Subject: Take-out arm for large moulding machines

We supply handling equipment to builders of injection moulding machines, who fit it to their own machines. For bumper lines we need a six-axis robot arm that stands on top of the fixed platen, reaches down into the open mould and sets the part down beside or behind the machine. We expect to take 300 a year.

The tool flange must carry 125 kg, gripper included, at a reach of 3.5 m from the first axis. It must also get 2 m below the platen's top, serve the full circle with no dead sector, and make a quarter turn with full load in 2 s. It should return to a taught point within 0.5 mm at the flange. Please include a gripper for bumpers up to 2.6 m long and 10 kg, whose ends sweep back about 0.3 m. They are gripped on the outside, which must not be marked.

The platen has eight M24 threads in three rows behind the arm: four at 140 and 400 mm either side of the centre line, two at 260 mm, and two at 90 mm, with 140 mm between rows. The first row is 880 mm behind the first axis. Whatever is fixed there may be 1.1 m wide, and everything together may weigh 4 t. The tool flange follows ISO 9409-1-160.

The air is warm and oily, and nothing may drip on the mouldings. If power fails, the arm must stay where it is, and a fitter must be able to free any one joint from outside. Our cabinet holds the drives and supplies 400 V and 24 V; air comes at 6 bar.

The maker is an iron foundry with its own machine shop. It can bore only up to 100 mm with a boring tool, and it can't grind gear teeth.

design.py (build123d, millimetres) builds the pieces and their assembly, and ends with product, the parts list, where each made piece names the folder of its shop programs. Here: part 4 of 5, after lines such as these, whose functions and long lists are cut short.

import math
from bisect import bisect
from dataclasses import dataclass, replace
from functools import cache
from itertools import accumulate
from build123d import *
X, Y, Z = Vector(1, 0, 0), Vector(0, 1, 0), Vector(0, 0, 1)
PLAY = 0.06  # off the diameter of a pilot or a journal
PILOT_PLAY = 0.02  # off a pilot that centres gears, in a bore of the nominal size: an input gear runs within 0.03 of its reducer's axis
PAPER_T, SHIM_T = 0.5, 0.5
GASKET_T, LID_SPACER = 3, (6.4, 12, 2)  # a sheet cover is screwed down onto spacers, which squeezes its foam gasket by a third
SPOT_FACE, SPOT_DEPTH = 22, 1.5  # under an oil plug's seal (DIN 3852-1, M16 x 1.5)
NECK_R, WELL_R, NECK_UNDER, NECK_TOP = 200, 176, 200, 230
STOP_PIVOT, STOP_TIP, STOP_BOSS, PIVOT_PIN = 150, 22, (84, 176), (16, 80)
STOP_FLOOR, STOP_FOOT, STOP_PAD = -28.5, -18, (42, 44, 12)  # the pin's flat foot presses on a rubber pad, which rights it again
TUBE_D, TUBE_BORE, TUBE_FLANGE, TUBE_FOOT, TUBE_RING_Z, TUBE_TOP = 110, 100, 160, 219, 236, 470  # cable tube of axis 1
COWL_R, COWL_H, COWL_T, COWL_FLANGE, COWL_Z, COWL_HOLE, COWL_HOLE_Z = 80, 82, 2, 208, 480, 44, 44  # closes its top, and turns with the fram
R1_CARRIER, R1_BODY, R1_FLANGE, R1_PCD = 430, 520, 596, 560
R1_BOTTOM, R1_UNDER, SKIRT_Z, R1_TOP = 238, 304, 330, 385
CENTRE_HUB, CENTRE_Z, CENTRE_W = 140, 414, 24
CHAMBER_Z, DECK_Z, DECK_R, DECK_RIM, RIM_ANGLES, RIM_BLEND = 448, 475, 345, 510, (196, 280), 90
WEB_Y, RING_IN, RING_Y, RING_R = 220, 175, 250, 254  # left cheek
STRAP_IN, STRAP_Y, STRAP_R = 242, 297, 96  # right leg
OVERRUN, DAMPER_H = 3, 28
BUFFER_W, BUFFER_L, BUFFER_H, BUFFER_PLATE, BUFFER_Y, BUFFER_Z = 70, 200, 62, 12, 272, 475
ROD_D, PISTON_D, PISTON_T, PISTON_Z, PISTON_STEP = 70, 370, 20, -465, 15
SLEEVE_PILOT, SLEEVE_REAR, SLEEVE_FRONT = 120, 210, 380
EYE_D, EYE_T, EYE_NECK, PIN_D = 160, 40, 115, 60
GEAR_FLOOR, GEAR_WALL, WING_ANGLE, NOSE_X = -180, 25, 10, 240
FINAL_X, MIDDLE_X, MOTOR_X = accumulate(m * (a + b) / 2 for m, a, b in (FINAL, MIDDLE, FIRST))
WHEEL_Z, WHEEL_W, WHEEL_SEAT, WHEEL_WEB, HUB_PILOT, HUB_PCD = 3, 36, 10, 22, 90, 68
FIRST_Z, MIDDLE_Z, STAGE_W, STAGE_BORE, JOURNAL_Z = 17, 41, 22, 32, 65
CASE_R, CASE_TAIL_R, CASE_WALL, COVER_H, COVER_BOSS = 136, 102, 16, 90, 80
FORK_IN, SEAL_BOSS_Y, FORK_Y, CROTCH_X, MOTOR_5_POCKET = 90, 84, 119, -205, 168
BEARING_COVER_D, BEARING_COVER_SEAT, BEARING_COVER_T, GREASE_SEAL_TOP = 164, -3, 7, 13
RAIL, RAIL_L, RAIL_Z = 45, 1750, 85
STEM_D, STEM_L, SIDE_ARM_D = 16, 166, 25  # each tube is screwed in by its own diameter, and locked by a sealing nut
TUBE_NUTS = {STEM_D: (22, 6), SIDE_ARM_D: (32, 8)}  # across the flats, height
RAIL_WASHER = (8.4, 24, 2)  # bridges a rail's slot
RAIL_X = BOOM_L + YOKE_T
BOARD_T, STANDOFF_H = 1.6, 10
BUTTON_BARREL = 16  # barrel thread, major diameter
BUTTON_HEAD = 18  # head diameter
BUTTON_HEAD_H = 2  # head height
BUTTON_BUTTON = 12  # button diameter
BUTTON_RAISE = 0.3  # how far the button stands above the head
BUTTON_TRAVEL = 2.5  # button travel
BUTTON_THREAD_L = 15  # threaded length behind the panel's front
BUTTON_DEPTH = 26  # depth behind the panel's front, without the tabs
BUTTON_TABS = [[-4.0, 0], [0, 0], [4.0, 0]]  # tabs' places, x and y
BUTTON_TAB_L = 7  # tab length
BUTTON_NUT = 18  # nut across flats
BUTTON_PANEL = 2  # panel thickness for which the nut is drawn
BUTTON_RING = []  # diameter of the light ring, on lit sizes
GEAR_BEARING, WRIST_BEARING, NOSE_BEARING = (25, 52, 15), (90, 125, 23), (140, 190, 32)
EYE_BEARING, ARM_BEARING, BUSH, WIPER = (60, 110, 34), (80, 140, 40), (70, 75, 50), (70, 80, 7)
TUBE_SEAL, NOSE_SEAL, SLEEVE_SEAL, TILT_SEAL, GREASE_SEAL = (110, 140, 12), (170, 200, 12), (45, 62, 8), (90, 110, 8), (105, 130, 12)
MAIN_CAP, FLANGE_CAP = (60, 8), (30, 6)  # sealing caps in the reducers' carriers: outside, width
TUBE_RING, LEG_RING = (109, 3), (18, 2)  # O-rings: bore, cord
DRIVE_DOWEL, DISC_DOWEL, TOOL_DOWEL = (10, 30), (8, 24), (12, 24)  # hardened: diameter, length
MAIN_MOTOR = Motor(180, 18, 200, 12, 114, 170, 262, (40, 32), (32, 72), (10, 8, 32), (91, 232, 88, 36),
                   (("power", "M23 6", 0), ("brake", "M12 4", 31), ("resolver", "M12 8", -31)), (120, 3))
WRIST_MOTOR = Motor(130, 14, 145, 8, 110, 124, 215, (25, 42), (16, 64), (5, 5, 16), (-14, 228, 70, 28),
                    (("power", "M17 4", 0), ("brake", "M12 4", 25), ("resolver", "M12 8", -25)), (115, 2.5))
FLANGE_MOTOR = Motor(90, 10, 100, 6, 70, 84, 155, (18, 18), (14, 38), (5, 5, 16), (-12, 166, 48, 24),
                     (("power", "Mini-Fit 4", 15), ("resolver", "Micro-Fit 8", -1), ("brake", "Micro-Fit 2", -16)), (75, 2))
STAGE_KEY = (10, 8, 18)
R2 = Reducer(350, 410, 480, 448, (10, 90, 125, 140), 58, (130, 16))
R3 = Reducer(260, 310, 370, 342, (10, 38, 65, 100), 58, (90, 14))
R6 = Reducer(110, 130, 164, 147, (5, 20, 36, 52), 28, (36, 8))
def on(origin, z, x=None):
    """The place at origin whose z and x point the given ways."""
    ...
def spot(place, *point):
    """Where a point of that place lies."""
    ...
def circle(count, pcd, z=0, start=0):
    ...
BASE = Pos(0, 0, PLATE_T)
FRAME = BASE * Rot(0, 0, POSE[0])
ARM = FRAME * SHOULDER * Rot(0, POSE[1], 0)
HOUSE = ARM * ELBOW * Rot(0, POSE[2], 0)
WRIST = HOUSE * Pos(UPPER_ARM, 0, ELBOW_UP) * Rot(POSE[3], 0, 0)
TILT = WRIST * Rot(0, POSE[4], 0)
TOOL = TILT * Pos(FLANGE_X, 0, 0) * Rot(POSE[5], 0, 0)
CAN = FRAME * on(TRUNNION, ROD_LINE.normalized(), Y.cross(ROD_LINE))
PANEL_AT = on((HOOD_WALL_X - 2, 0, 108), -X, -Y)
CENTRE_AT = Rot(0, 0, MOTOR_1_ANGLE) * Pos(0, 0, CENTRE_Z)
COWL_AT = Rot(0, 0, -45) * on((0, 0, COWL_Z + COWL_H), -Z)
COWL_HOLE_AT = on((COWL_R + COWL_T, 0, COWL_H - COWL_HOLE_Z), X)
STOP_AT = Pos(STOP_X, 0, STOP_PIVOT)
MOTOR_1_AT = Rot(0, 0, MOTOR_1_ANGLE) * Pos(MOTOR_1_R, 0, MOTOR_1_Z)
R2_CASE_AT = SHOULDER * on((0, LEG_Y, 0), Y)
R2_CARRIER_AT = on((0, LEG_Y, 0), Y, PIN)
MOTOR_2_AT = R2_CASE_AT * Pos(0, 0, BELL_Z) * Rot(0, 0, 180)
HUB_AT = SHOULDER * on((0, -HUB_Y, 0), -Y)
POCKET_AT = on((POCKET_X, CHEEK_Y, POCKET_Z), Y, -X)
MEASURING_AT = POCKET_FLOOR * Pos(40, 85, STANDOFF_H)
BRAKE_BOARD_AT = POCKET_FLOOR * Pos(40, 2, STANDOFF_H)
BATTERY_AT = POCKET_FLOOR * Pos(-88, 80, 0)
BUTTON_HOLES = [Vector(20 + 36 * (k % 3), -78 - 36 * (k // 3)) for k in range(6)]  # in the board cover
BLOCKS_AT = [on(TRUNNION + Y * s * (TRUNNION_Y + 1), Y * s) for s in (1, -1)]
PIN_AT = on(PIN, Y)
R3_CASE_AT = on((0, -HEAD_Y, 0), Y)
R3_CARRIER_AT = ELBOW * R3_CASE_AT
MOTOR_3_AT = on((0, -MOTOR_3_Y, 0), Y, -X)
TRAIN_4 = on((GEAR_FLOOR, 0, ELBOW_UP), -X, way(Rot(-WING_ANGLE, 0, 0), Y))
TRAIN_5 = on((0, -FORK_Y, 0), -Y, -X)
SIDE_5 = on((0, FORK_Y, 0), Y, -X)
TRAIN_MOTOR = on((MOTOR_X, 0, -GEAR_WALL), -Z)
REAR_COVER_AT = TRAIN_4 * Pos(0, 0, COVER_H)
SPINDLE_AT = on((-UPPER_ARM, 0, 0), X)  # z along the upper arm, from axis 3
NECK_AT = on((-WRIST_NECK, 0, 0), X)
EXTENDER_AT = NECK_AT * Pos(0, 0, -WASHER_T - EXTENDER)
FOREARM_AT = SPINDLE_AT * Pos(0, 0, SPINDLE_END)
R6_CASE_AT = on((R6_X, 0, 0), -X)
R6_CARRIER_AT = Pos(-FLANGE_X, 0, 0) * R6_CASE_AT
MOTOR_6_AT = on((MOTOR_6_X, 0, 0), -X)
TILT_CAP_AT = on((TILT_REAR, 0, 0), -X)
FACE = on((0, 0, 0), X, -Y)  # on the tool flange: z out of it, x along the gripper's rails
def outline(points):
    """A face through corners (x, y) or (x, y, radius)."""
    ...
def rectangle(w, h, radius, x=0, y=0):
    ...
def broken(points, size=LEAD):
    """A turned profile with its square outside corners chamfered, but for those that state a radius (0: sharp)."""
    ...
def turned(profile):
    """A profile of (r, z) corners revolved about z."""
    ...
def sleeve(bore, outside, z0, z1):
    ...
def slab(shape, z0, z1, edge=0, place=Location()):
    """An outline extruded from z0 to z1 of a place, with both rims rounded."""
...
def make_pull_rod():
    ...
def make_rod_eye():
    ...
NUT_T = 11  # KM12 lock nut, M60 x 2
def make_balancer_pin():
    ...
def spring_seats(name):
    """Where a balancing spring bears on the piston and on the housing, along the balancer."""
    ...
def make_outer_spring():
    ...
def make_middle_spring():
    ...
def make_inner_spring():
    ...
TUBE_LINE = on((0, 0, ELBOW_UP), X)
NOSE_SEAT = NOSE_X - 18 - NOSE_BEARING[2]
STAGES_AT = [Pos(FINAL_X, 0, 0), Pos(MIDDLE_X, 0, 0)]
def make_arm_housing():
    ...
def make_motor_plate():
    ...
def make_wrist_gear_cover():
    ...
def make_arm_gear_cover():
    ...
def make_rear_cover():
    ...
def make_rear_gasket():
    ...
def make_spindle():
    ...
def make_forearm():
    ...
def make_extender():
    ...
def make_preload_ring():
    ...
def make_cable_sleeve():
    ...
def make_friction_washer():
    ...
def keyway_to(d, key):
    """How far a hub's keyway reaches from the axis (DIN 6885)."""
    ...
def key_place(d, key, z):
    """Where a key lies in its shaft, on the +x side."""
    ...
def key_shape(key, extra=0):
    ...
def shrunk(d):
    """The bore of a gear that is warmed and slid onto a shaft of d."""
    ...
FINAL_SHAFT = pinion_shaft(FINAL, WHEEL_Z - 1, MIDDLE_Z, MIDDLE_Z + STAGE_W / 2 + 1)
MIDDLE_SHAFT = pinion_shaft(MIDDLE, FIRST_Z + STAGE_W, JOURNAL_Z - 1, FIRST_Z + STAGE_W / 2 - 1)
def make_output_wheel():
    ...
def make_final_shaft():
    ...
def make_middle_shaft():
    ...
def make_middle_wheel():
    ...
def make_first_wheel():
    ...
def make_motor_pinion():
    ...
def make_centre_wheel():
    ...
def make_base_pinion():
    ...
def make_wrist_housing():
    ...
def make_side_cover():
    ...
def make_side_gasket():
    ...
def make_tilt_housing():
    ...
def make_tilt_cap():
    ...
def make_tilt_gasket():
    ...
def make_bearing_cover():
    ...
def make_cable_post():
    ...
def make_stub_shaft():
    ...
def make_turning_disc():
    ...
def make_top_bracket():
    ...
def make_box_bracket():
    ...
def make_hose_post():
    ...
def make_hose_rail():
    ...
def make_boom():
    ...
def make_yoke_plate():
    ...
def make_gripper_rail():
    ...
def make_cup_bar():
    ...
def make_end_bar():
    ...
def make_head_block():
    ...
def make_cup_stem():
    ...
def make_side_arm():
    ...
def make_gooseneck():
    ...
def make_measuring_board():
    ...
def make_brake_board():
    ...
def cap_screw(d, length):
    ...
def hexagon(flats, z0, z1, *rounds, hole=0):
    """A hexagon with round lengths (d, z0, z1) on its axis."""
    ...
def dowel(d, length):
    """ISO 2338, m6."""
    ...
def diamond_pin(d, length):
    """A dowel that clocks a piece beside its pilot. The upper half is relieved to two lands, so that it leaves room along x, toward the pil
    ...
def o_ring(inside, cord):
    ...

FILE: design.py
def motor_parts(m):
    """Housing, stator, brake, resolver and rotor."""
    r, journal, end, t = m.across / 2, m.neck[0] / 2, m.shaft[0] / 2, m.flange_t
    stack, shield, brake = (round(share * m.length) for share in (0.6, 0.64, 0.8))
    gap, groove = 0.28 * m.across, (m.o_ring[0] + m.o_ring[1]) / 2
    with BuildPart() as housing:
        add(slab(rectangle(m.flange, m.flange, 0.175 * m.flange), 0, t))
        with BuildSketch(Plane.XY.offset(t)) as octagon:
            RegularPolygon(r, 8, major_radius=False, rotation=22.5)
            fillet(octagon.vertices(), 12)
        extrude(amount=stack - t)
        add(turned([(0, -4), (m.spigot / 2 - PILOT_PLAY / 2, -4), (m.spigot / 2 - PILOT_PLAY / 2, stack), (r - 1, stack), (r - 1, brake, 3), (r - 5, brake), (r - 6, m.length, 10), (0, m.length)]))
        add(slab(rectangle(*m.block[2:], 4), -0.7 * m.block[3], -2, 1.5, socket_at(m, 0)))
        add([boss(socket_at(m, y), m.block[3] - 6 if y == 0 else 14, -4, 0) for _, _, y in m.sockets])
        add(turned([(0, -5), (journal + PLAY / 2, -5), (journal + PLAY / 2, t), (r - 7, t), (r - 7, stack), (journal + PLAY / 2, stack), (journal + PLAY / 2, shield), (r - 10, shield),
                    (r - 10, m.length - 5, 6), (0, m.length - 5)]), mode=Mode.SUBTRACT)
        add(turned(sleeve(2 * groove - 1.35 * m.o_ring[1], 2 * groove + 1.35 * m.o_ring[1], 0, 0.8 * m.o_ring[1])), mode=Mode.SUBTRACT)
    with BuildPart() as rotor:
        add(turned([(0, -m.shaft[1]), (end, -m.shaft[1]), (end, -m.neck[1]), (journal, -m.neck[1]), (journal, t + 0.05), (journal + 4, t + 0.05),
                    (journal + 4, t + 12), (gap - 1, t + 12), (gap - 1, stack - 12), (journal + 4, stack - 12), (journal + 4, stack - 0.05), (journal, stack - 0.05),
                    (journal, m.length - 10), (0, m.length - 10)]))
        add(motor_key_at(m) * key_shape(m.key), mode=Mode.SUBTRACT)
    return (machined(housing.part, [motor_screws(m, 0).clear]), turned(sleeve(2 * gap, m.across - 14, t + 2, stack - 2)), turned(sleeve(m.neck[0] + 2, m.across - 20, shield, brake)),
            turned(sleeve(m.neck[0] + 2, m.neck[0] + 30, brake, m.length - 12)), rotor.part)


def socket_at(m, y):
    return on((m.block[0], y, m.block[1]), X)


def motor_key_at(m):
    return key_place(m.shaft[0], m.key, -(m.neck[1] + m.shaft[1]) / 2)


def input_gear(reducer, m):
    """Comes with its reducer, and is keyed to the motor's shaft."""
    with BuildPart() as part:
        add(turned(broken(sleeve(shrunk(m.shaft[0]), reducer.gear, -m.shaft[1], -m.neck[1]))))
        Box(keyway_to(m.shaft[0], m.key), m.key[0], 200, align=(Align.MIN, Align.CENTER, Align.CENTER), mode=Mode.SUBTRACT)
    return part.part


def case_ring_z(reducer):
    return reducer.levels[2] + 7


def reducer_case(reducer, screws):
    front, under, over, back = reducer.levels
    r, body, pins, ring = reducer.carrier / 2, reducer.body / 2 - PILOT_PLAY / 2, 0.46 * reducer.carrier, case_ring_z(reducer)
    return machined(turned([(r + 0.05, front), (body, front), (body, under), (reducer.flange / 2, under), (reducer.flange / 2, over), (body, over), (body, ring - 2), (body - 2.4, ring - 2),
                            (body - 2.4, ring + 2), (body, ring + 2), (body, back), (r + 0.05, back), (r + 0.05, 0.7 * back), (pins, 0.7 * back), (pins, 0.42 * back),
                            (r + 0.05, 0.42 * back)]), [screws.clear])


def reducer_carrier(reducer, *work):
    """The output, with its cranks, discs and three planet gears."""
    back = reducer.levels[3]
    r, pins, hole = reducer.carrier / 2 - PILOT_PLAY / 2, 0.46 * reducer.carrier - 0.08, reducer.gear / 2 + 1
    pilot = [(22, 5), (22, 0)] if hole < 22 else [(hole, 0)]
    with BuildPart() as part:
        add(turned([(r, 0), (r, 0.42 * back - 0.05), (pins, 0.42 * back - 0.05), (pins, 0.7 * back + 0.05), (r, 0.7 * back + 0.05), (r, back + 2), (hole, back + 2), (hole, 5), *pilot]))
        for centre in circle(3, reducer.gear + reducer.planet[0] + 1, back):
            add(boss(Pos(centre), reducer.planet[0] / 3, 0, 5))
            add(boss(Pos(centre), reducer.planet[0], 4, 4 + reducer.planet[1]))
    return machined(part.part, work)


LEG_RING_SEATS = Seat([p + Z * 0.8 * LEG_RING[1] for p in LEG_SCREWS.tapped.points], -Z, LEG_RING[0] + 2.4 * LEG_RING[1], LEG_RING[1], "O-rings")
DRAIN_SEAT, DRAIN_PORT = oil_ports([DRAIN_PLUG], 48)


def make_reducer_1_case():
    r, body = R1_CARRIER / 2 + 0.05, R1_BODY / 2 - PILOT_PLAY / 2
    with BuildPart() as part:
        add(turned([(r + 15, R1_BOTTOM), (body - 8, R1_BOTTOM, 8), (body, R1_BOTTOM + 30), (body, R1_UNDER), (R1_FLANGE / 2, R1_UNDER), (R1_FLANGE / 2, SKIRT_Z), (body, SKIRT_Z),
                    (body, SKIRT_Z + 8), (body - 2.4, SKIRT_Z + 8), (body - 2.4, SKIRT_Z + 12), (body, SKIRT_Z + 12), (body, SKIRT_Z + 22), (body - 6, R1_TOP), (r, R1_TOP),
                    (r, 345), (r - 14, 345), (r - 14, 285), (r, 285), (r, R1_BOTTOM + 14), (r + 15, R1_BOTTOM + 14)]))
        add(boss(DRAIN_PLUG, 26, -12, 0))
    return machined(part.part, [SKIRT_SCREWS.clear, DRAIN_SEAT, DRAIN_PORT])

def make_reducer_1_carrier():
    r, hub, tube = R1_CARRIER / 2, CENTRE_HUB / 2 + 0.02, TUBE_D / 2 + 0.25
    with BuildPart() as part:
        add(turned([(tube, TUBE_FOOT + 5), (TUBE_FLANGE / 2 - PLAY / 2, TUBE_FOOT + 5), (TUBE_FLANGE / 2 - PLAY / 2, NECK_TOP), (r, NECK_TOP), (r, 284.95), (r - 14, 284.95),
                    (r - 14, 345.05), (r, 345.05), (r, R1_TOP), (hub, R1_TOP), (hub, 365), (hub + 5, 365), (hub + 5, 355), (tube, 355)]))
        add(boss(Pos(0, 0, TUBE_RING_Z), TUBE_D + 1.6 * TUBE_RING[1], -2, 2), mode=Mode.SUBTRACT)
        for centre in circle(3, CENTRE_HUB + 141, R1_TOP):
            add(boss(Pos(centre), 45, -1, 3))
            add(boss(Pos(centre), 140, 2, 14))
    return machined(part.part, [NECK_SCREWS.tapped])


def make_centre_gear():
    hub, foot = CENTRE_HUB / 2 - PLAY / 2, 355 - CENTRE_Z
    return machined(turned([(TUBE_D / 2 + 2, foot + 0.05), (hub + 5, foot + 0.05), (hub + 5, foot + 9.95), (hub, foot + 9.95), (hub, -13), (94, -13), (94, 0), (hub, 0), (hub, 10),
                            (TUBE_D / 2 + 2, 10)]), [CENTRE_SCREWS.tapped])


def bearing(size, kind):
    """Outer and inner ring; cylindrical rollers go with the outer, others with the inner. A taper roller bearing's inner ring lifts out toward +z."""
    d, outside, w = size
    r = (d + 2.4 * outside) / 6.8
    race = {"cylinder": [(0.323 * outside, 0), (0.323 * outside, w)], "taper": [(r - w / 8, 0), (r + w / 8, w)], "spherical": [(r - 1, 0), (r + 1.5, w / 2), (r - 1, w)]}[kind]
    return (turned([(outside / 2, w), (outside / 2, 0), *[(x + 0.04, z) for x, z in race]]), turned([(d / 2, w), (d / 2, 0), *race]))


def lip_seal(size):
    d, outside, w = size
    return turned([(d / 2 + 1.5, 0), (outside / 2 + 0.04, 0), (outside / 2 + 0.04, w), (outside / 2 - 2.5, w), (outside / 2 - 2.5, 2.5), (d / 2 + 3.5, 2.5), (d / 2 + 2.5, w - 0.5), (d / 2, w - 0.5),
                   (d / 2, w - 2)])


def sealing_cap(d, w):
    return turned([(0, 0), (d / 2 + 0.15, 0), (d / 2 + 0.15, w), (d / 2 - 2, w), (d / 2 - 2, 2), (0, 2)])


def make_cable_grommet():
    r, wall = GROMMET_D / 2 + 1.5, RING_Y - WEB_Y
    return turned([(POCKET_BUNDLE / 2, -wall), (r - 2, -wall), (r, 4 - wall), (r, 0), (r + 4, 0), (r + 4, 3), (POCKET_BUNDLE / 2, 3)])


def make_cowl_grommet():
    """Drawn as it sits, bent to the cowl's wall."""
    with BuildPart() as part:
        add(COWL_HOLE_AT * turned(sleeve(COWL_HOLE, COWL_HOLE + 10, -20, 10)))
        add(turned(sleeve(2 * COWL_R, 2 * (COWL_R + COWL_T), 0, COWL_H)), mode=Mode.SUBTRACT)
        add(COWL_HOLE_AT * turned(sleeve(TRUNK, COWL_HOLE + 0.4, -20, 10)))
        add(turned(sleeve(2 * COWL_R - 8, 2 * (COWL_R + COWL_T) + 8, 0, COWL_H)), mode=Mode.INTERSECT)
    return part.part


def tube_nut(d):
    flats, height = TUBE_NUTS[d]
    return hexagon(flats, 0, height, hole=d)


def washer(d, outside, t):
    return turned(sleeve(d, outside, 0, t))


def make_lock_nut():
    with BuildPart() as part:
        add(turned([(PIN_D / 2, 0), (36, 0), (40, -3), (40, -NUT_T), (PIN_D / 2, -NUT_T)]))
        with PolarLocations(40, 4):
            Box(6, 7, 30, mode=Mode.SUBTRACT)
    return part.part


def make_damper():
    with BuildPart() as part:
        loft([outline(rectangle(56, 60, 6)), Pos(0, 0, DAMPER_H) * outline(rectangle(48, 52, 8))])
        add(boss(Pos(), 18, 8, 30), mode=Mode.SUBTRACT)
    return machined(part.part, [DAMPER_SCREW.clear])


def make_rear_buffer():
    with BuildPart() as part:
        add(slab(rectangle(BUFFER_W, BUFFER_L, 4), 0, BUFFER_H))
        fillet(part.edges().group_by(Axis.Z)[-1], 3)
        add([boss(place, 15, 0, BUFFER_H) for place in BUFFER_SCREWS.places], mode=Mode.SUBTRACT)
    return machined(part.part, [BUFFER_SCREWS.clear])


@cache
def clip(d):
    c = Clip(Pos(), d)
    wide = 44 if d > 40 else 16
    with BuildPart() as part:
        with BuildSketch(Plane.XZ):
            with Locations((c.centre.X, c.centre.Z)):
                Circle(d / 2 + c.band)
            with Locations((-8, 0)):
                Rectangle(c.centre.X + 8, c.band, align=(Align.MIN, Align.MIN))
            with Locations((c.centre.X, c.centre.Z)):
                Circle(d / 2, mode=Mode.SUBTRACT)
        extrude(amount=wide / 2, both=True)
    return machined(part.part, [c.screw.clear])


def make_power_socket():
    with BuildPart() as part:
        add(slab(rectangle(140, 43, 5), 0, 5))
        add(slab(rectangle(120, 43, 4), 5, 29))
        add(slab(rectangle(110, 34, 4), -14, 1))
        add(slab(rectangle(112, 35, 2), 16, 30), mode=Mode.SUBTRACT)
    return machined(part.part, [SOCKET_SCREWS.clear])


def make_button_body():
    with BuildPart() as body:
        with Locations((0, 0, BUTTON_HEAD_H / 2)):
            Cylinder(BUTTON_HEAD / 2, BUTTON_HEAD_H)
        chamfer(body.edges().sort_by(Axis.Z)[-1], 0.8)
        with Locations((0, 0, -BUTTON_THREAD_L / 2)):
            Cylinder(BUTTON_BARREL / 2, BUTTON_THREAD_L)
        with Locations((0, 0, -BUTTON_DEPTH / 2)):
            Cylinder(BUTTON_BARREL / 2 - 1, BUTTON_DEPTH)  # plastic switch block
        with Locations(*[(x, y, -BUTTON_DEPTH - BUTTON_TAB_L / 2) for x, y in BUTTON_TABS]):
            Box(0.5, 2.2 if BUTTON_BARREL < 14 else 2.8, BUTTON_TAB_L)
        with Locations(*[Location((x, y, -BUTTON_DEPTH - BUTTON_TAB_L + 2), (0, 90, 0)) for x, y in BUTTON_TABS]):
            Cylinder(0.6, 1, mode=Mode.SUBTRACT)
        for ring in BUTTON_RING:  # light ring round the button
            with Locations((0, 0, BUTTON_HEAD_H)):
                Cylinder(ring / 2, 0.5, mode=Mode.SUBTRACT)
        with Locations((0, 0, BUTTON_HEAD_H - 2.6 - BUTTON_TRAVEL)):
            Cylinder(BUTTON_BUTTON / 2 + 0.1, 9, align=(Align.CENTER, Align.CENTER, Align.MIN), mode=Mode.SUBTRACT)
    return body.part


def make_button_button():
    with BuildPart() as button:
        with Locations((0, 0, BUTTON_HEAD_H - 2.5)):
            Cylinder(BUTTON_BUTTON / 2, 2.5 + BUTTON_RAISE, align=(Align.CENTER, Align.CENTER, Align.MIN))
        fillet(button.edges().sort_by(Axis.Z)[-1], 0.25)
    return button.part


def make_button_nut():
    with BuildPart() as nut:
        with BuildSketch(Plane.XY.offset(-BUTTON_PANEL)):
            RegularPolygon(BUTTON_NUT / 2, 6, major_radius=False)
            Circle(BUTTON_BARREL / 2 + 0.04, mode=Mode.SUBTRACT)
        extrude(amount=-3)
    return nut.part


def make_rod_wiper():
    r, case, w = (ROD_D - PLAY) / 2, WIPER[1] / 2 + 0.04, WIPER[2]
    return turned([(r + 2, 0), (case, 0), (case, w), (r + 3, w), (r + 0.6, w + 3), (r, w + 3), (r, w + 2), (r + 2, w - 2)])


def make_standoff():
    return machined(hexagon(5.5, 0, STANDOFF_H, (3, -6, 0)), [Holes([Z * STANDOFF_H], Z, 3, 7)])


def make_battery():
    with BuildPart() as part:
        add(slab(rectangle(42, 100, 5), 0, 3))
        add(slab(rectangle(40, 72, 6), 1, 24, 2))
    return machined(part.part, [BATTERY_SCREWS.clear])


def make_junction_box(height, *ports):
    with BuildPart() as part:
        add(slab(rectangle(200, 60, 6), 0, 4))
        add(slab(rectangle(165, 105, 10), 1, height, 4))
    return machined(part.part, [BOX_SCREWS.clear, *ports])


def make_valve_box():
    with BuildPart() as part:
        add(slab(rectangle(180, 170, 8, 0, 62), 0, 90, 3))
        add([boss(place, 12, -5, 0) for place in INPUT_SOCKETS])
    return machined(part.part, [UNIT_SCREWS.tapped])


def make_ejector():
    with BuildPart() as part:
        add(slab(rectangle(80, 130, 5, 0, 42), 0, 70, 2))
        add(boss(on((0, 105, 35), Y), 44, 0, 55, 6))
        add(slab(rectangle(30, 20, 3), -45, -3, 1, SWITCH_SOCKET))
        add(boss(SWITCH_SOCKET, 12, -5, 0))
    return machined(part.part, [UNIT_SCREWS.tapped])


HOLDER_PORT = port(Pos(0, 0, HOLDER_H), 10, 12, 13, 1)


def make_cup_holder():
    return machined(turned([(2.5, -10), (5, -10), (5, 0), (10, 0), (20, HOLDER_H - 8), (20, HOLDER_H, 2), (2.5, HOLDER_H)]), [HOLDER_PORT])


def suction_cup(d):
    """A bellows cup on an M10 x 1 nipple."""
    r = d / 2
    return turned([(2.5, -10), (5, -10), (5, 0), (9, 0), (9, 12), (0.9 * r, 12 + 0.3 * r), (0.55 * r, 12 + 0.65 * r), (r, 12 + 1.1 * r), (r - 2, 12 + 1.1 * r), (0.55 * r - 3, 12 + 0.65 * r),
                   (0.9 * r - 5, 12 + 0.32 * r), (2.5, 14)])


# ---------------------------------------------------------------- assembly

MAIN_MOTORS = [FRAME * MOTOR_1_AT, FRAME * MOTOR_2_AT, HOUSE * MOTOR_3_AT]
TRAINS = [HOUSE * TRAIN_4, WRIST * TRAIN_5]
WRIST_MOTORS = [train * TRAIN_MOTOR for train in TRAINS]
FLANGE_MOTORS = [TILT * MOTOR_6_AT]
FORK_SIDES = [WRIST * TRAIN_5, WRIST * SIDE_5]
EYE = ROD * on((0, 0, ROD_Z + ROD_L + EYE_NECK), -Y, -Z)
SUPPORT = ARM * on((0, ARM_BEARING[2] - STRAP_Y, 0), -Y)
PANEL, GRIPPER = BASE * PANEL_AT * Pos(0, 0, LID_SPACER[2]), TOOL * FACE
MOTOR_PLACES = dict(enumerate(MAIN_MOTORS + WRIST_MOTORS + FLANGE_MOTORS, 1))
MOTOR_HOUSINGS = [place * Rot(0, 0, turn) for place, turn in zip(MOTOR_PLACES.values(), (90, 0, -90, -90, 180, 0))]  # turned toward their cables
CLIP_SEATS = [("base", BASE, "channel"), ("frame", FRAME, "deck, cross, motor 1, motor 2, floor"), ("lower arm", ARM, "strap, arm"), ("housing", HOUSE, "drum, wing"),
              ("upper arm", WRIST, "wrist"), ("tilt", TILT * CABLE_POST_AT, "carrier"), ("housing", HOUSE * TOP_BRACKET_AT, "top"),
              ("housing", HOUSE * HOSE_RAIL_AT, "rail up, rail down"), ("tool", GRIPPER * POST_AT, "post")]
CLIP_BODIES, CLIP_LINKS = ({name: seat[k] for seat in CLIP_SEATS for name in seat[2].split(", ")} for k in (0, 1))
CLIP_PIECES = {TRUNK: "Trunk clip", BRANCH: "Branch clip", TWIG: "Twig clip", SPUR: "Motor clip", SPRIG: "Carrier clip", CONDUIT: "Conduit clamp"}
DAMPERS = [*[("frame", FRAME * place) for place in FRAME_DAMPERS], ("lower arm", ARM * HEAD_BUFFER), *[("housing", HOUSE * place) for place in ELBOW_DAMPERS],
           *[("upper arm", WRIST * place) for place in WRIST_DAMPERS], ("frame", FRAME * BELLY_BUFFER)]
# Two to an axis
OIL_PLUGS = [("frame", FRAME * FRAME_PLUG), ("frame", FRAME * DRAIN_PLUG), *[("frame", FRAME * R2_CASE_AT * place) for place in BELL_PLUGS],
             *[("housing", HOUSE * place) for place in (*DRUM_PLUGS, TRAIN_4 * COVER_PLUGS[0], BARREL_PLUG)], *[("upper arm", TRAINS[1] * place) for place in COVER_PLUGS],
             *[("tilt", TILT * place) for place in TILT_PLUGS]]
# The body, the piece that each is driven into, and the place of its middle
DRIVE_DOWELS = [*[("upper arm", "Spindle-1", TRAINS[0] * Pos(p + Z * (WHEEL_WEB - DRIVE_DOWEL[1] / 2))) for p in HUB_DOWELS],
                *[("tilt", "Stub shaft-1", TRAINS[1] * Pos(p + Z * z)) for z in (WHEEL_WEB - DRIVE_DOWEL[1] / 2, STUB_END) for p in HUB_DOWELS]]
FLANGE_PINS = [("upper arm", seat, WRIST * place * Pos(TUBE_DOWEL)) for seat, place in (("Spindle-1", FOREARM_AT), ("Forearm-1", EXTENDER_AT), ("Extender-1", NECK_AT))]
BUTTONS_AT = [FRAME * POCKET_AT * Pos(p + Z * LID_TOP) for p in BUTTON_HOLES]
CAPS_AT = {2: ARM * R2_CARRIER_AT * Pos(0, 0, 1), 3: ARM * R3_CARRIER_AT * Pos(0, 0, 1), 6: TOOL * R6_CARRIER_AT * Pos(0, 0, 6)}

# Each kind of screw: the body that carries each of its sets, and the set in its place
SCREWS = {
    "Neck screw": [("base", NECK_SCREWS.at(BASE))],
    "Bottom screw": [("base", BOTTOM_SCREWS.at(BASE))],
    "Panel screw": [("base", PANEL_SCREWS.at(BASE * PANEL_AT))],
    "Socket screw": [("base", SOCKET_SCREWS.at(PANEL * POWER_AT))],
    "Earth screw": [("base", EARTH_SCREW.at(BASE * EARTH_AT))],
    "Blanking screw": [("base", BLANKING_SCREWS.at(BASE))],
    "Centre screw": [("centre wheel", CENTRE_SCREWS.at(FRAME * CENTRE_AT))],
    "Skirt screw": [("frame", SKIRT_SCREWS.at(FRAME))],
    "Main motor screw": [(body, MAIN_MOTOR_SCREWS.at(place)) for body, place in zip(("frame", "frame", "housing"), MAIN_MOTORS)],
    "Bell screw": [("frame", BELL_SCREWS.at(FRAME * R2_CASE_AT))],
    "Leg screw": [("lower arm", LEG_SCREWS.at(ARM * R2_CARRIER_AT))],
    "Hub screw": [("frame", HUB_SCREWS.at(FRAME * HUB_AT))],
    "Board cover screw": [("frame", LID_SCREWS.at(FRAME * POCKET_AT))],
    "Board screw": [("frame", BOARD_SCREWS.at(FRAME))],
    "Battery screw": [("frame", BATTERY_SCREWS.at(FRAME * BATTERY_AT))],
    "Block screw": [("frame", BLOCK_SCREWS.at(FRAME * place)) for place in BLOCKS_AT],
    "Seam screw": [("balancer", SEAM_SCREWS.at(CAN))],
    "End screw": [("balancer", END_SCREWS.at(CAN))],
    "Centre cover screw": [("balancer", CAP_SCREWS.at(CAN * CAP_AT))],
    "Guide screw": [("balancer", SLEEVE_SCREWS.at(CAN))],
    "Piston screw": [("rod", PISTON_SCREWS.at(ROD))],
    "Elbow screw": [("housing", ELBOW_SCREWS.at(HOUSE * R3_CASE_AT))],
    "Head screw": [("lower arm", HEAD_SCREWS.at(ARM * R3_CARRIER_AT))],
    "Motor plate screw": [("housing", MOTOR_PLATE_SCREWS.at(HOUSE * MOTOR_3_AT))],
    "Gear cover screw": [(body, COVER_SCREWS.at(place)) for body, place in zip(("housing", "upper arm"), TRAINS)],
    "Wrist motor screw": [(body, WRIST_MOTOR_SCREWS.at(place)) for body, place in zip(("housing", "upper arm"), WRIST_MOTORS)],
    "Roll screw": [("upper arm", ROLL_SCREWS.at(TRAINS[0]))],
    "Rear cover screw": [("housing", REAR_SCREWS.at(HOUSE * REAR_COVER_AT))],
    "Tube screw": [("upper arm", ROOT_SCREWS.at(WRIST * place)) for place in (FOREARM_AT, EXTENDER_AT)],
    "Wrist screw": [("upper arm", WRIST_SCREWS.at(WRIST * NECK_AT))],
    "Side cover screw": [("upper arm", SIDE_SCREWS.at(FORK_SIDES[1]))],
    "Bend screw": [("tilt", BEND_SCREWS.at(FORK_SIDES[0]))],
    "Stub screw": [("tilt", STUB_SCREWS.at(TILT * CABLE_STUB_AT))],
    "Flange motor screw": [("tilt", FLANGE_MOTOR_SCREWS.at(FLANGE_MOTORS[0]))],
    "Tilt cap screw": [("tilt", TILT_CAP_SCREWS.at(TILT * TILT_CAP_AT))],
    "Tilt screw": [("tilt", R6_SCREWS.at(TILT * R6_CASE_AT))],
    "Disc screw": [("tool", DISC_SCREWS.at(TOOL * R6_CARRIER_AT))],
    "Boom screw": [("tool", BOOM_SCREWS.at(GRIPPER))],
    "Yoke screw": [("tool", YOKE_SCREWS.at(GRIPPER))],
    "Rail screw": [("tool", RAIL_SCREWS.at(GRIPPER)), *[("tool", UNIT_SCREWS.at(GRIPPER * place)) for place in (VALVE_BOX_AT, *EJECTORS_AT)]],
    "Bar screw": [("tool", BAR_SCREWS.at(GRIPPER * place)) for place in BARS_AT + END_BARS_AT],
    "Bracket screw": [("housing", TOP_SCREWS.at(HOUSE * TOP_BRACKET_AT)), ("housing", BOX_BRACKET_SCREWS.at(HOUSE * BOX_BRACKET_AT)), ("tool", FOOT_SCREWS.at(GRIPPER * POST_AT))],
    "Hose rail screw": [("housing", HOSE_RAIL_SCREWS.at(HOUSE * HOSE_RAIL_AT))],
    "Box screw": [("housing", BOX_SCREWS.at(HOUSE * BOX_AT)), ("tool", BOX_SCREWS.at(GRIPPER * TOOL_BOX_AT))],
    "Damper screw": [(body, DAMPER_SCREW.at(place)) for body, place in DAMPERS],
    "Buffer screw": [("frame", BUFFER_SCREWS.at(FRAME * BUFFER_AT))],
    "Cowl screw": [("frame", COWL_SCREWS.at(FRAME * COWL_AT))],
    "Bearing cover screw": [("upper arm", BEARING_COVER_SCREWS.at(FORK_SIDES[1]))],
    "Clip screw": [(CLIP_BODIES[name], c.screw.at(CLIP_LINKS[name])) for name, c in CLIPS.items()],
}


def screws(name):
    return [place * cap_screw(s.d, s.length) for _, s in SCREWS[name] for place in s.places]


def clips(d):
    return [CLIP_LINKS[name] * c.place * clip(d) for name, c in CLIPS.items() if c.d == d]


def copies(places, piece, shift=Location()):
    return [place * shift * piece for place in places]


if __name__ == "__main__":
    main, wrist, flange = motor_parts(MAIN_MOTOR), motor_parts(WRIST_MOTOR), motor_parts(FLANGE_MOTOR)
    gear_bearing, wrist_bearing, nose_bearing = bearing(GEAR_BEARING, "cylinder"), bearing(WRIST_BEARING, "taper"), bearing(NOSE_BEARING, "taper")
    eye_bearing, arm_bearing = bearing(EYE_BEARING, "spherical"), bearing(ARM_BEARING, "spherical")
    journals = [train * stage * Pos(0, 0, z) for train in TRAINS for stage in STAGES_AT for z in (-GEAR_BEARING[2], JOURNAL_Z)]
    bushes = [*[FRAME * place for place in BLOCKS_AT], CAN * Pos(0, 0, SLEEVE_REAR), CAN * Pos(0, 0, WIPER_Z - BUSH[2])]
    small_keys = [*[place * motor_key_at(WRIST_MOTOR) for place in WRIST_MOTORS], FLANGE_MOTORS[0] * motor_key_at(FLANGE_MOTOR)]
    gripped = lambda places: [GRIPPER * place for place in places]

    assembly = Compound(children=[
        BASE * make_adapter_plate(),  # Adapter plate-1
        BASE * make_base(),  # Base-1
        *copies([BASE * Pos(p) for p in GUIDES], make_guide_sleeve()),  # Guide sleeve
        *copies(ANCHORS.at(BASE).places, hexagon(36, 0, 15, (24, -ANCHORS.length, 0))),  # Anchor bolt
        *copies(ANCHORS.at(BASE).places, washer(25, 44, 4), Pos(0, 0, -4)),  # Anchor washer
        BASE * STOP_AT * Pos(0, 0, STOP_FLOOR) * make_stop_pad(),  # Stop pad-1
        BASE * STOP_AT * make_stop_pin(),  # Stop pin-1
        BASE * STOP_AT * on((0, 0, 0), X) * make_stop_pivot(),  # Stop pivot-1
        BASE * make_cable_tube(),  # Cable tube-1
        BASE * make_bottom_cover(),  # Bottom cover-1
        BASE * PANEL_AT * make_panel_gasket(),  # Panel gasket-1
        *copies(PANEL_SCREWS.at(BASE * PANEL_AT).places, washer(*LID_SPACER), Pos(0, 0, -PANEL_GRIP)),  # Panel spacer
        PANEL * make_connector_plate(),  # Connector plate-1
        PANEL * POWER_AT * make_power_socket(),  # Power socket-1
        PANEL * SIGNAL_AT * hexagon(30, 0, 5, (25, -14, 0), (23, 5, 26)),  # Signal socket-1
        PANEL * AIR_AT * hexagon(24, 0, 7, (20, -14, 0), (18, 7, 22), hole=8),  # Air inlet-1
        FRAME * make_reducer_1_case(),  # Reducer 1 case-1
        BASE * make_reducer_1_carrier(),  # Reducer 1 carrier-1
        FRAME * CENTRE_AT * make_centre_gear(),  # Reducer 1 centre gear-1
        FRAME * Pos(0, 0, R1_BOTTOM) * lip_seal((R1_CARRIER, R1_CARRIER + 30.1, 14)),  # Reducer 1 seal-1
        FRAME * Pos(0, 0, SKIRT_Z + 10) * o_ring(R1_BODY - 5, 3),  # Reducer 1 O-ring-1
        BASE * Pos(0, 0, TUBE_RING_Z) * o_ring(*TUBE_RING),  # Tube O-ring-1
        FRAME * CENTRE_AT * make_centre_wheel(),  # Centre wheel-1
        MAIN_MOTORS[0] * Pos(0, 0, -MAIN_MOTOR.shaft[1]) * make_base_pinion(),  # Base pinion-1
        FRAME * make_frame(),  # Frame-1
        FRAME * COWL_AT * make_tube_cowl(),  # Tube cowl-1
        FRAME * COWL_AT * make_cowl_grommet(),  # Cowl grommet-1
        FRAME * POCKET_AT * make_board_gasket(),  # Board gasket-1
        FRAME * POCKET_AT * Pos(0, 0, LID_SPACER[2]) * make_board_cover(),  # Board cover-1
        *copies(LID_SCREWS.at(FRAME * POCKET_AT).places, washer(*LID_SPACER), Pos(0, 0, -LID_TOP)),  # Cover spacer

        *copies(BUTTONS_AT, make_button_body()),  # Release button
        *copies(BUTTONS_AT, make_button_button()),  # Release button cap
        *copies(BUTTONS_AT, make_button_nut(), Pos(0, 0, BUTTON_PANEL - LID_T)),  # Button nut
        FRAME * GROMMET_AT * make_cable_grommet(),  # Cable grommet-1
        FRAME * MEASURING_AT * make_measuring_board(),  # Measuring board-1
        FRAME * BRAKE_BOARD_AT * make_brake_board(),  # Brake board-1
        *copies(STANDOFFS.at(FRAME).places, make_standoff()),  # Standoff
        FRAME * BATTERY_AT * make_battery(),  # Battery-1
        *copies(MOTOR_HOUSINGS[:3], main[0]),  # Main motor
        *copies(MAIN_MOTORS, main[1]),  # Main stator
        *copies(MAIN_MOTORS, main[2]),  # Main brake
        *copies(MAIN_MOTORS, main[3]),  # Main resolver
        *copies(MAIN_MOTORS, main[4]),  # Main rotor
        *copies(MAIN_MOTORS, key_shape(MAIN_MOTOR.key), motor_key_at(MAIN_MOTOR)),  # Main key
        *copies(MAIN_MOTORS, o_ring(*MAIN_MOTOR.o_ring), Pos(0, 0, 0.4 * MAIN_MOTOR.o_ring[1])),  # Main O-ring
        FRAME * R2_CASE_AT * reducer_case(R2, BELL_SCREWS),  # Reducer 2 case-1
        ARM * R2_CARRIER_AT * reducer_carrier(R2, LEG_SCREWS.clear, LEG_RING_SEATS),  # Reducer 2 carrier-1
        MAIN_MOTORS[1] * input_gear(R2, MAIN_MOTOR),  # Reducer 2 input gear-1
        FRAME * R2_CASE_AT * Pos(0, 0, case_ring_z(R2)) * o_ring(R2.body - 5, 3),  # Reducer 2 O-ring-1
        *copies(LEG_SCREWS.tapped.at(ARM * R2_CARRIER_AT).places, o_ring(*LEG_RING), Pos(0, 0, 0.4 * LEG_RING[1])),  # Leg O-ring
        *copies([CAPS_AT[2], CAPS_AT[3]], sealing_cap(*MAIN_CAP)),  # Main sealing cap
        CAPS_AT[6] * sealing_cap(*FLANGE_CAP),  # Flange sealing cap-1
        FRAME * R2_CASE_AT * make_motor_bell(),  # Motor bell-1
        FRAME * HUB_AT * make_arm_shaft(),  # Arm shaft-1
        SUPPORT * arm_bearing[0],  # Arm bearing outer ring-1
        SUPPORT * arm_bearing[1],  # Arm bearing inner ring-1
        ARM * make_lower_arm(),  # Lower arm-1
        *copies([place for _, place in DAMPERS], make_damper()),  # Damper
        FRAME * BUFFER_AT * make_rear_buffer(),  # Rear buffer-1
        CAN * make_balancer_housing(),  # Balancer housing-1
        CAN * make_balancer_barrel(),  # Balancer barrel-1
        *copies([CAN * Pos(p - Z * 12) for p in SEAM_DOWELS], dowel(12, 24)),  # Seam dowel
        CAN * make_end_plate(),  # End plate-1
        CAN * CAP_AT * make_centre_cover(),  # Centre cover-1
        *copies([CAN * place for place in TRUNNIONS_AT], make_trunnion_pin()),  # Trunnion pin
        *copies([FRAME * place for place in BLOCKS_AT], make_trunnion_block()),  # Trunnion block
        *copies(bushes, turned(sleeve(BUSH[0] + 0.03, BUSH[1] + PLAY, 0, BUSH[2]))),  # Bush
        CAN * Pos(0, 0, WIPER_Z) * make_rod_wiper(),  # Rod wiper-1
        CAN * make_rod_guide(),  # Rod guide-1
        CAN * Pos(0, 0, spring_seats("outer")[0]) * make_outer_spring(),  # Outer spring-1
        CAN * Pos(0, 0, spring_seats("middle")[0]) * make_middle_spring(),  # Middle spring-1
        CAN * Pos(0, 0, spring_seats("inner")[0]) * make_inner_spring(),  # Inner spring-1
        ROD * make_piston(),  # Piston-1
        ROD * make_pull_rod(),  # Pull rod-1
        ROD * Pos(0, 0, ROD_Z + ROD_L + 35) * boss(Pos(), 24, -75, 0),  # Eye stud-1
        EYE * make_rod_eye(),  # Rod eye-1
        EYE * Pos(0, 0, -EYE_BEARING[2] / 2) * eye_bearing[0],  # Eye bearing outer ring-1
        EYE * Pos(0, 0, -EYE_BEARING[2] / 2) * eye_bearing[1],  # Eye bearing inner ring-1
        ARM * PIN_AT * make_balancer_pin(),  # Balancer pin-1
        ARM * PIN_AT * Pos(0, 0, -EYE_BEARING[2] / 2) * make_lock_nut(),  # Lock nut-1
        HOUSE * R3_CASE_AT * reducer_case(R3, ELBOW_SCREWS),  # Reducer 3 case-1
        ARM * R3_CARRIER_AT * reducer_carrier(R3, HEAD_SCREWS.tapped),  # Reducer 3 carrier-1
        MAIN_MOTORS[2] * input_gear(R3, MAIN_MOTOR),  # Reducer 3 input gear-1
        HOUSE * R3_CASE_AT * Pos(0, 0, case_ring_z(R3)) * o_ring(R3.body - 5, 3),  # Reducer 3 O-ring-1
        HOUSE * make_arm_housing(),  # Arm housing-1
        HOUSE * MOTOR_3_AT * make_motor_plate(),  # Motor plate-1
        TRAINS[0] * make_arm_gear_cover(),  # Arm gear cover-1
        HOUSE * REAR_COVER_AT * make_rear_gasket(),  # Rear gasket-1
        HOUSE * REAR_COVER_AT * make_rear_cover(),  # Rear cover-1
        HOUSE * REAR_COVER_AT * GLAND_AT * hexagon(30, 0, 16, (25, -9, 0), (26, 16, 26), hole=TWIG),  # Cable gland-1
        *copies(MOTOR_HOUSINGS[3:5], wrist[0]),  # Wrist motor
        *copies(WRIST_MOTORS, wrist[1]),  # Wrist stator
        *copies(WRIST_MOTORS, wrist[2]),  # Wrist brake
        *copies(WRIST_MOTORS, wrist[3]),  # Wrist resolver
        *copies(WRIST_MOTORS, wrist[4]),  # Wrist rotor
        *copies(WRIST_MOTORS, o_ring(*WRIST_MOTOR.o_ring), Pos(0, 0, 0.4 * WRIST_MOTOR.o_ring[1])),  # Wrist O-ring
        *copies(small_keys, key_shape(WRIST_MOTOR.key)),  # Small key
        *copies(TRAINS, make_motor_pinion(), Pos(MOTOR_X, 0, FIRST_Z)),  # Motor pinion
        *copies(TRAINS, make_first_wheel(), Pos(MIDDLE_X, 0, FIRST_Z)),  # First wheel
        *copies(TRAINS, make_middle_shaft(), Pos(MIDDLE_X, 0, 0)),  # Middle shaft
        *copies(TRAINS, make_middle_wheel(), Pos(FINAL_X, 0, MIDDLE_Z)),  # Middle wheel
        *copies(TRAINS, make_final_shaft(), Pos(FINAL_X, 0, 0)),  # Final shaft
        *copies(TRAINS, make_output_wheel()),  # Output wheel
        *copies([train * stage * key_place(STAGE_BORE, STAGE_KEY, g.pocket) for train in TRAINS for stage, g in zip(STAGES_AT, (FINAL_SHAFT, MIDDLE_SHAFT))], key_shape(STAGE_KEY)),  # Stage key
        *copies([place for _, _, place in DRIVE_DOWELS], dowel(*DRIVE_DOWEL), Pos(0, 0, -DRIVE_DOWEL[1] / 2)),  # Drive dowel
        *copies([place for _, _, place in FLANGE_PINS], diamond_pin(*DRIVE_DOWEL), Pos(0, 0, -DRIVE_DOWEL[1] / 2)),  # Flange pin
        *copies(journals, gear_bearing[0]),  # Gear bearing outer ring
        *copies(journals, gear_bearing[1]),  # Gear bearing inner ring
        *copies([train * Pos(p) for train in TRAINS for p in DOWELS], dowel(8, 20), Pos(0, 0, -10)),  # Dowel
        *copies([TRAINS[0], *FORK_SIDES], wrist_bearing[0], Pos(0, 0, -WRIST_BEARING[2])),  # Wrist bearing outer ring
        *copies([TRAINS[0], *FORK_SIDES], wrist_bearing[1], Pos(0, 0, -WRIST_BEARING[2])),  # Wrist bearing inner ring
        *copies([TRAINS[0], *FORK_SIDES], washer(HUB_PILOT + 0.2, 110, SHIM_T)),  # Shim
        TRAINS[0] * Pos(0, 0, SHIM_T) * make_preload_ring(),  # Preload ring-1
        TRAINS[0] * make_cable_sleeve(),  # Cable sleeve-1
        TRAINS[0] * on((0, 0, COVER_H - 5), -Z) * lip_seal(SLEEVE_SEAL),  # Sleeve seal-1
        FRAME * on((0, 0, CHAMBER_Z + TUBE_SEAL[2] + 1), -Z) * lip_seal(TUBE_SEAL),  # Tube seal-1
        HOUSE * TUBE_LINE * Pos(0, 0, NOSE_SEAT) * nose_bearing[0],  # Nose bearing outer ring-1
        HOUSE * TUBE_LINE * Pos(0, 0, NOSE_SEAT) * nose_bearing[1],  # Nose bearing inner ring-1
        HOUSE * TUBE_LINE * on((0, 0, NOSE_X), -Z) * lip_seal(NOSE_SEAL),  # Nose seal-1
        WRIST * SPINDLE_AT * make_spindle(),  # Spindle-1
        WRIST * FOREARM_AT * make_forearm(),  # Forearm-1
        WRIST * EXTENDER_AT * make_extender(),  # Extender-1
        WRIST * NECK_AT * make_friction_washer(),  # Friction washer-1
        WRIST * make_wrist_housing(),  # Wrist housing-1
        FORK_SIDES[0] * make_wrist_gear_cover(),  # Wrist gear cover-1
        FORK_SIDES[1] * make_side_gasket(),  # Side gasket-1
        FORK_SIDES[1] * make_side_cover(),  # Side cover-1
        *copies([FORK_SIDES[0], TILT * CABLE_STUB_AT], make_stub_shaft()),  # Stub shaft
        TILT * CABLE_POST_AT * make_cable_post(),  # Cable post-1
        FORK_SIDES[1] * make_bearing_cover(),  # Bearing cover-1
        FORK_SIDES[1] * on((0, 0, GREASE_SEAL_TOP), -Z) * lip_seal(GREASE_SEAL),  # Grease seal-1
        *copies(FORK_SIDES, lip_seal(TILT_SEAL), Pos(0, 0, SEAL_BOSS_Y - FORK_Y)),  # Tilt seal
        TILT * make_tilt_housing(),  # Tilt housing-1
        TILT * TILT_CAP_AT * make_tilt_gasket(),  # Tilt gasket-1
        TILT * TILT_CAP_AT * make_tilt_cap(),  # Tilt cap-1
        FLANGE_MOTORS[0] * flange[0],  # Flange motor-1
        FLANGE_MOTORS[0] * flange[1],  # Flange stator-1
        FLANGE_MOTORS[0] * flange[2],  # Flange brake-1
        FLANGE_MOTORS[0] * flange[3],  # Flange resolver-1
        FLANGE_MOTORS[0] * flange[4],  # Flange rotor-1
        FLANGE_MOTORS[0] * Pos(0, 0, 0.4 * FLANGE_MOTOR.o_ring[1]) * o_ring(*FLANGE_MOTOR.o_ring),  # Flange O-ring-1
        TILT * R6_CASE_AT * reducer_case(R6, R6_SCREWS),  # Reducer 6 case-1
        TOOL * R6_CARRIER_AT * reducer_carrier(R6, DISC_SCREWS.tapped, DISC_DOWEL_HOLE),  # Reducer 6 carrier-1
        FLANGE_MOTORS[0] * input_gear(R6, FLANGE_MOTOR),  # Reducer 6 input gear-1
        TILT * R6_CASE_AT * Pos(0, 0, case_ring_z(R6)) * o_ring(R6.body - 5, 3),  # Reducer 6 O-ring-1
        GRIPPER * make_turning_disc(),  # Turning disc-1
        TOOL * R6_CARRIER_AT * DISC_DOWEL_AT * diamond_pin(*DISC_DOWEL),  # Disc dowel-1
        *copies([place for _, place in OIL_PLUGS], hexagon(17, 3, 9, (21, 0, 3), (16, -12, 0)), Pos(0, 0, -SPOT_DEPTH)),  # Oil plug
        HOUSE * TOP_BRACKET_AT * make_top_bracket(),  # Top bracket-1
        HOUSE * BOX_BRACKET_AT * make_box_bracket(),  # Box bracket-1
        HOUSE * BOX_AT * make_junction_box(BOX_H, COUPLING_PORT),  # Junction box-1
        GRIPPER * TOOL_BOX_AT * make_junction_box(TOOL_BOX_H),  # Tool box-1
        HOUSE * BOX_AT * COUPLING_AT * hexagon(24, 0, 14, (20, -12, 0), (22, 14, 60), (28, 60, 110), (18, 110, 130), hole=8),  # Air coupling-1
        HOUSE * HOSE_RAIL_AT * make_hose_rail(),  # Hose rail-1
        GRIPPER * Pos(FLANGE_DOWEL - Z * TOOL_DOWEL[1] / 2) * Rot(0, 0, 90) * diamond_pin(*TOOL_DOWEL),  # Tool dowel-1
        GRIPPER * make_boom(),  # Boom-1
        GRIPPER * POST_AT * make_hose_post(),  # Hose post-1
        GRIPPER * make_yoke_plate(),  # Yoke plate-1
        *copies(gripped([Pos(0, s * RAIL_Z, RAIL_X + RAIL / 2) for s in (-1, 1)]), make_gripper_rail()),  # Gripper rail
        *copies(gripped(BARS_AT), make_cup_bar()),  # Cup bar
        *copies(gripped(END_BARS_AT), make_end_bar()),  # End bar
        *copies(gripped(BARS_AT + END_BARS_AT), hexagon(19, 0, 7, (16, -9, 0), (15, 7, 20), hole=6), BAR_PORT),  # Hose fitting
        *copies(gripped(STEMS_AT), make_cup_stem()),  # Cup stem
        *copies(gripped(SIDE_ARMS_AT), make_side_arm()),  # Side arm
        *copies(gripped(HEADS_AT), make_head_block()),  # Head block
        *copies(gripped(GOOSENECKS_AT), make_gooseneck()),  # Gooseneck
        *copies(gripped(STEM_NUTS_AT), tube_nut(STEM_D)),  # Stem nut
        *copies(gripped(ARM_NUTS_AT), tube_nut(SIDE_ARM_D)),  # Side arm nut
        *copies([place for _, s in SCREWS["Rail screw"] for place in s.places], washer(*RAIL_WASHER), Pos(0, 0, -RAIL_WASHER[2])),  # Rail washer
        *copies([place for _, s in SCREWS["Bar screw"] for place in s.places], washer(*RAIL_WASHER), Pos(0, 0, -RAIL_WASHER[2])),  # Bar washer
        *copies(gripped(CUPS_AT), suction_cup(32)),  # Small cup
        *copies(gripped(HOLDERS_AT), make_cup_holder()),  # Cup holder
        *copies(gripped(WING_CUPS_AT), suction_cup(60)),  # Large cup
        GRIPPER * VALVE_BOX_AT * make_valve_box(),  # Valve box-1
        *copies(gripped(EJECTORS_AT), make_ejector()),  # Ejector
        *clips(TRUNK),  # Trunk clip
        *clips(BRANCH),  # Branch clip
        *clips(TWIG),  # Twig clip
        *clips(SPUR),  # Motor clip
        *clips(SPRIG),  # Carrier clip
        *clips(CONDUIT),  # Conduit clamp
        *screws("Neck screw"),  # Neck screw
        *screws("Bottom screw"),  # Bottom screw
        *screws("Panel screw"),  # Panel screw
        *screws("Socket screw"),  # Socket screw
        *screws("Earth screw"),  # Earth screw
        *screws("Blanking screw"),  # Blanking screw
        *screws("Centre screw"),  # Centre screw
        *screws("Skirt screw"),  # Skirt screw
        *screws("Main motor screw"),  # Main motor screw
        *screws("Bell screw"),  # Bell screw
        *screws("Leg screw"),  # Leg screw
        *screws("Hub screw"),  # Hub screw
        *screws("Board cover screw"),  # Board cover screw
        *screws("Board screw"),  # Board screw
        *screws("Battery screw"),  # Battery screw
        *screws("Block screw"),  # Block screw
        *screws("Seam screw"),  # Seam screw
        *screws("End screw"),  # End screw
        *screws("Centre cover screw"),  # Centre cover screw
        *screws("Guide screw"),  # Guide screw
        *screws("Piston screw"),  # Piston screw
        *screws("Elbow screw"),  # Elbow screw
        *screws("Head screw"),  # Head screw
        *screws("Motor plate screw"),  # Motor plate screw
        *screws("Gear cover screw"),  # Gear cover screw
        *screws("Wrist motor screw"),  # Wrist motor screw
        *screws("Roll screw"),  # Roll screw
        *screws("Rear cover screw"),  # Rear cover screw
        *screws("Tube screw"),  # Tube screw
        *screws("Wrist screw"),  # Wrist screw
        *screws("Side cover screw"),  # Side cover screw
        *screws("Bend screw"),  # Bend screw
        *screws("Stub screw"),  # Stub screw
        *screws("Flange motor screw"),  # Flange motor screw
        *screws("Tilt cap screw"),  # Tilt cap screw
        *screws("Tilt screw"),  # Tilt screw
        *screws("Disc screw"),  # Disc screw
        *screws("Boom screw"),  # Boom screw
        *screws("Yoke screw"),  # Yoke screw
        *screws("Rail screw"),  # Rail screw
        *screws("Bar screw"),  # Bar screw
        *screws("Bracket screw"),  # Bracket screw
        *screws("Hose rail screw"),  # Hose rail screw
        *screws("Box screw"),  # Box screw
        *screws("Damper screw"),  # Damper screw
        *screws("Buffer screw"),  # Buffer screw
        *screws("Cowl screw"),  # Cowl screw
        *screws("Bearing cover screw"),  # Bearing cover screw
        *screws("Clip screw"),  # Clip screw
    ])

    # ------------------------------------------------------------ pieces

    YELLOW, GREY, BLACK = "#e2b410 paint", "#a4a5a8 paint", "#1c1c1e paint"
    IRON, LIGHT, GEAR_STEEL, S235, S355, C45, ALLOY, AL = ("ductile iron", "aluminium A356", "case-hardening steel 16MnCr5", "mild steel S235", "structural steel S355",
                                                           "steel C45", "alloy steel 42CrMo4", "aluminium 6061-T6")
    MADE = [
        (IRON, YELLOW, "Base, Frame, Motor bell, Lower arm, Balancer housing, Balancer barrel, Arm housing, Spindle, Forearm, Extender, Wrist housing, Tilt housing, Rod guide"),
        (IRON, "cast iron", "Piston"),
        (LIGHT, YELLOW, "Centre cover, Arm gear cover, Wrist gear cover, Side cover, Rear cover"),
        (LIGHT, BLACK, "Boom"),
        (AL, "#55565a anodised", "Cable tube"),
        (GEAR_STEEL, "ground steel", "Centre wheel, Base pinion, Motor pinion, First wheel, Middle shaft, Middle wheel, Final shaft, Output wheel"),
        (S355, GREY, "Adapter plate"),
        (S355, YELLOW, "End plate, Trunnion block, Rod eye"),
        (S235, YELLOW, "Bottom cover, Board cover"),
        (S235, "#6f7074 paint", "Connector plate, Top bracket, Box bracket"),
        (S355, "#6f7074 paint", "Hose rail"),
        (S235, BLACK, "Hose post"),
        (S355, BLACK, "Side arm"),
        (C45, YELLOW, "Arm shaft"),
        (ALLOY, YELLOW, "Stop pin"),
        (C45, "blackened steel", "Guide sleeve, Motor plate, Preload ring, Cable sleeve, Cable post"),
        (ALLOY, "blackened steel", "Trunnion pin, Balancer pin, Stub shaft, Turning disc"),
        ("hardened shaft steel", "ground steel", "Pull rod"),
        ("spring steel", "blackened steel", "Outer spring, Middle spring, Inner spring"),
        ("stainless steel 304", "stainless steel", "Friction washer, Cup stem, Gooseneck"),
        (AL, YELLOW, "Tilt cap"),
        (AL, "#3a3b3e anodised", "Yoke plate, End bar, Head block"),
        (AL, "anodised aluminium", "Cup bar, Bearing cover"),
        ("aluminium 5052-H32", YELLOW, "Tube cowl"),
        ("aluminium 6063-T6", "anodised aluminium", "Gripper rail"),
        ("foam", "black rubber", "Board gasket, Panel gasket"),
        ("rubber", "black rubber", "Stop pad"),
        ("card", "#55705a paper", "Rear gasket, Side gasket, Tilt gasket"),  # oil-proof gasket paper
        ("FR4", "green", "Measuring board, Brake board"),
    ]

    def bought(name, finish, kg, material="steel", **more):
        return {"bought": name, "finish": finish, "material": material, "grams": round(1000 * kg), **more}

    def male(d, pitch, length, place=Location()):
        return [{"male": True, "d": d, "pitch": pitch, "from": place.position, "to": spot(place, -Z * length)}]

    def female(holes):
        return [{"male": False, "d": holes.d, "pitch": holes.pitch, "from": p, "to": p - holes.out * holes.thread} for p in holes.points]

    def ring_piece(size):
        return {"bought": "ORING {:g}x{:g}".format(*size)}

    def nut_piece(d, kg):
        height = TUBE_NUTS[d][1]
        return bought(f"lock nut with sealing insert M{d}x1.5", "zinc steel", kg, threads=female(port(Pos(0, 0, height), d, height, height)))

    def motor_pieces(kind, name, m, kg):
        shares = (("motor", YELLOW, 0.24), ("stator", "copper", 0.4), ("brake", "blackened steel", 0.13), ("resolver", "black plastic", 0.01), ("rotor", "bright steel", 0.22))
        return {**{f"{kind} {part}": bought(name, finish, share * kg) for part, finish, share in shares}, f"{kind} O-ring": ring_piece(m.o_ring)}

    def reducer_pieces(axis, name, kg, gear_kg, body, threads, gear="input gear"):
        return {f"Reducer {axis} case": bought(name, YELLOW, 0.4 * kg, threads=female(DRAIN_PORT) if axis == 1 else []),
                f"Reducer {axis} carrier": bought(name, YELLOW, 0.6 * kg - gear_kg, threads=threads),
                f"Reducer {axis} {gear}": bought(name, "ground steel", gear_kg, threads=female(CENTRE_SCREWS.tapped) if axis == 1 else []),
                f"Reducer {axis} O-ring": ring_piece((body - 5, 3))}

    def bearing_pieces(piece, name, kg, outer=0.4):
        return {f"{piece} {ring} ring": bought(name, "ground steel", share * kg, "bearing steel 100Cr6") for ring, share in (("outer", outer), ("inner", 1 - outer))}

    def seal_piece(size, kg):
        return bought("rotary shaft seal {} x {} x {}, type A, nbr".format(*size), "black rubber", kg, "rubber")

    BUTTON = f"panel push button {BUTTON_BARREL} mm, momentary, flush, 3 A"
    RATIO_1, RATIO_2, RATIO_3, RATIO_6 = 46, 292, 270, 105
    pieces = {
        **{name: {"folder": name.lower().replace(" ", "_"), "material": material, "finish": finish} for material, finish, names in MADE for name in names.split(", ")},
        # Cap screws are class 12.9. They, the eye's stud and its lock nut go in with thread locker, which the joins don't list
        **{name: {"bought": f"ISO4762 M{sets[0][1].d}x{sets[0][1].length}"} for name, sets in SCREWS.items()},
        **motor_pieces("Main", "AC servomotor 400 V 22 A, 32 N m at standstill, 90 N m peak, 4500 rpm, with 24 V brake, resolver and thermistor", MAIN_MOTOR, 28),
        **motor_pieces("Wrist", "AC servomotor 400 V 6 A, 16 N m at standstill, 45 N m peak, 2000 rpm, with 24 V brake, resolver and thermistor", WRIST_MOTOR, 13),
        **motor_pieces("Flange", "AC servomotor 400 V 4 A, 4.5 N m at standstill, 12 N m peak, 5000 rpm, with 24 V brake, resolver and thermistor", FLANGE_MOTOR, 4.6),
        **reducer_pieces(1, f"hollow cycloidal reducer {RATIO_1}:1, 4900 N m, with main bearings", 160, 4.5, R1_BODY, female(NECK_SCREWS.tapped), "centre gear"),
        "Reducer 1 seal": seal_piece((R1_CARRIER, R1_CARRIER + 30, 14), 0.5),
        **reducer_pieces(2, f"cycloidal reducer {RATIO_2}:1, 9000 N m, with main bearings", 140, 0.55, R2.body, []),
        **reducer_pieces(3, f"cycloidal reducer {RATIO_3}:1, 5390 N m, with main bearings", 62, 0.55, R3.body, female(HEAD_SCREWS.tapped)),
        **reducer_pieces(6, f"cycloidal reducer {RATIO_6}:1, 410 N m, with main bearings", 5.5, 0.07, R6.body, female(DISC_SCREWS.tapped)),
        **bearing_pieces("Arm bearing", "sealed spherical roller bearing BS2-2216, 80 x 140 x 40", 2.4),
        **bearing_pieces("Eye bearing", "sealed spherical roller bearing BS2-2212, 60 x 110 x 34", 1.3),
        **bearing_pieces("Wrist bearing", "taper roller bearing 32918, 90 x 125 x 23", 0.83),
        **bearing_pieces("Nose bearing", "taper roller bearing 32928, 140 x 190 x 32", 2.55),
        **bearing_pieces("Gear bearing", "cylindrical roller bearing NJ 205, 25 x 52 x 15", 0.14, 0.7),
        "Shim": bought(f"shim ring DIN 988, {HUB_PILOT} x 110 x {SHIM_T}", "bright steel", 0.012),  # its thickness is picked to preload the taper roller bearings
        "Tube O-ring": ring_piece(TUBE_RING),
        "Leg O-ring": ring_piece(LEG_RING),
        "Main sealing cap": bought("sealing end cap {} x {}, nbr".format(*MAIN_CAP), "black rubber", 0.03, "rubber"),
        "Flange sealing cap": bought("sealing end cap {} x {}, nbr".format(*FLANGE_CAP), "black rubber", 0.01, "rubber"),
        "Cowl grommet": bought(f"split rubber sealing grommet for a {COWL_HOLE} mm hole and a {TRUNK} mm bundle", "black rubber", 0.015, "rubber"),
        "Cable grommet": bought(f"split rubber grommet for a {GROMMET_D} mm hole and a {POCKET_BUNDLE} mm bundle", "black rubber", 0.06, "rubber"),
        **{name: bought("spacer washer {} x {} x {}".format(*LID_SPACER), "zinc steel", 0.001) for name in ("Cover spacer", "Panel spacer")},
        **{name: bought("large washer ISO 7093, {} x {} x {}".format(*RAIL_WASHER), "zinc steel", 0.006) for name in ("Rail washer", "Bar washer")},
        "Stem nut": nut_piece(STEM_D, 0.01),
        "Side arm nut": nut_piece(SIDE_ARM_D, 0.025),
        "Tube seal": seal_piece(TUBE_SEAL, 0.11),
        "Nose seal": seal_piece(NOSE_SEAL, 0.17),
        "Sleeve seal": seal_piece(SLEEVE_SEAL, 0.02),
        "Tilt seal": seal_piece(TILT_SEAL, 0.03),
        "Grease seal": seal_piece(GREASE_SEAL, 0.08),

        "Bush": bought("wrapped composite bush {} x {} x {}, steel lined with bronze and PTFE, runs dry".format(*BUSH), "bronze", 0.21),
        "Rod wiper": bought("metal-cased rod wiper {} x {} x {}, nbr".format(*WIPER), "black rubber", 0.025, "rubber"),
        "Stop pivot": bought("slotted spring pin ISO 8752 {} x {}, heavy duty, 171 kN".format(*PIVOT_PIN), "blackened steel", 0.075, "spring steel"),
        "Drive dowel": bought("hardened dowel pin {} m6 x {}, steel, ISO 8734".format(*DRIVE_DOWEL), "ground steel", 0.018),
        **{name: bought("hardened dowel pin {} m6 x {} with a diamond end, steel".format(*size), "ground steel", kg)
           for name, size, kg in (("Flange pin", DRIVE_DOWEL, 0.016), ("Disc dowel", DISC_DOWEL, 0.008), ("Tool dowel", TOOL_DOWEL, 0.018))},
        "Release button": bought(BUTTON, "stainless steel", 0.014, "stainless steel 304", threads=male(BUTTON_BARREL, 1, BUTTON_THREAD_L)),
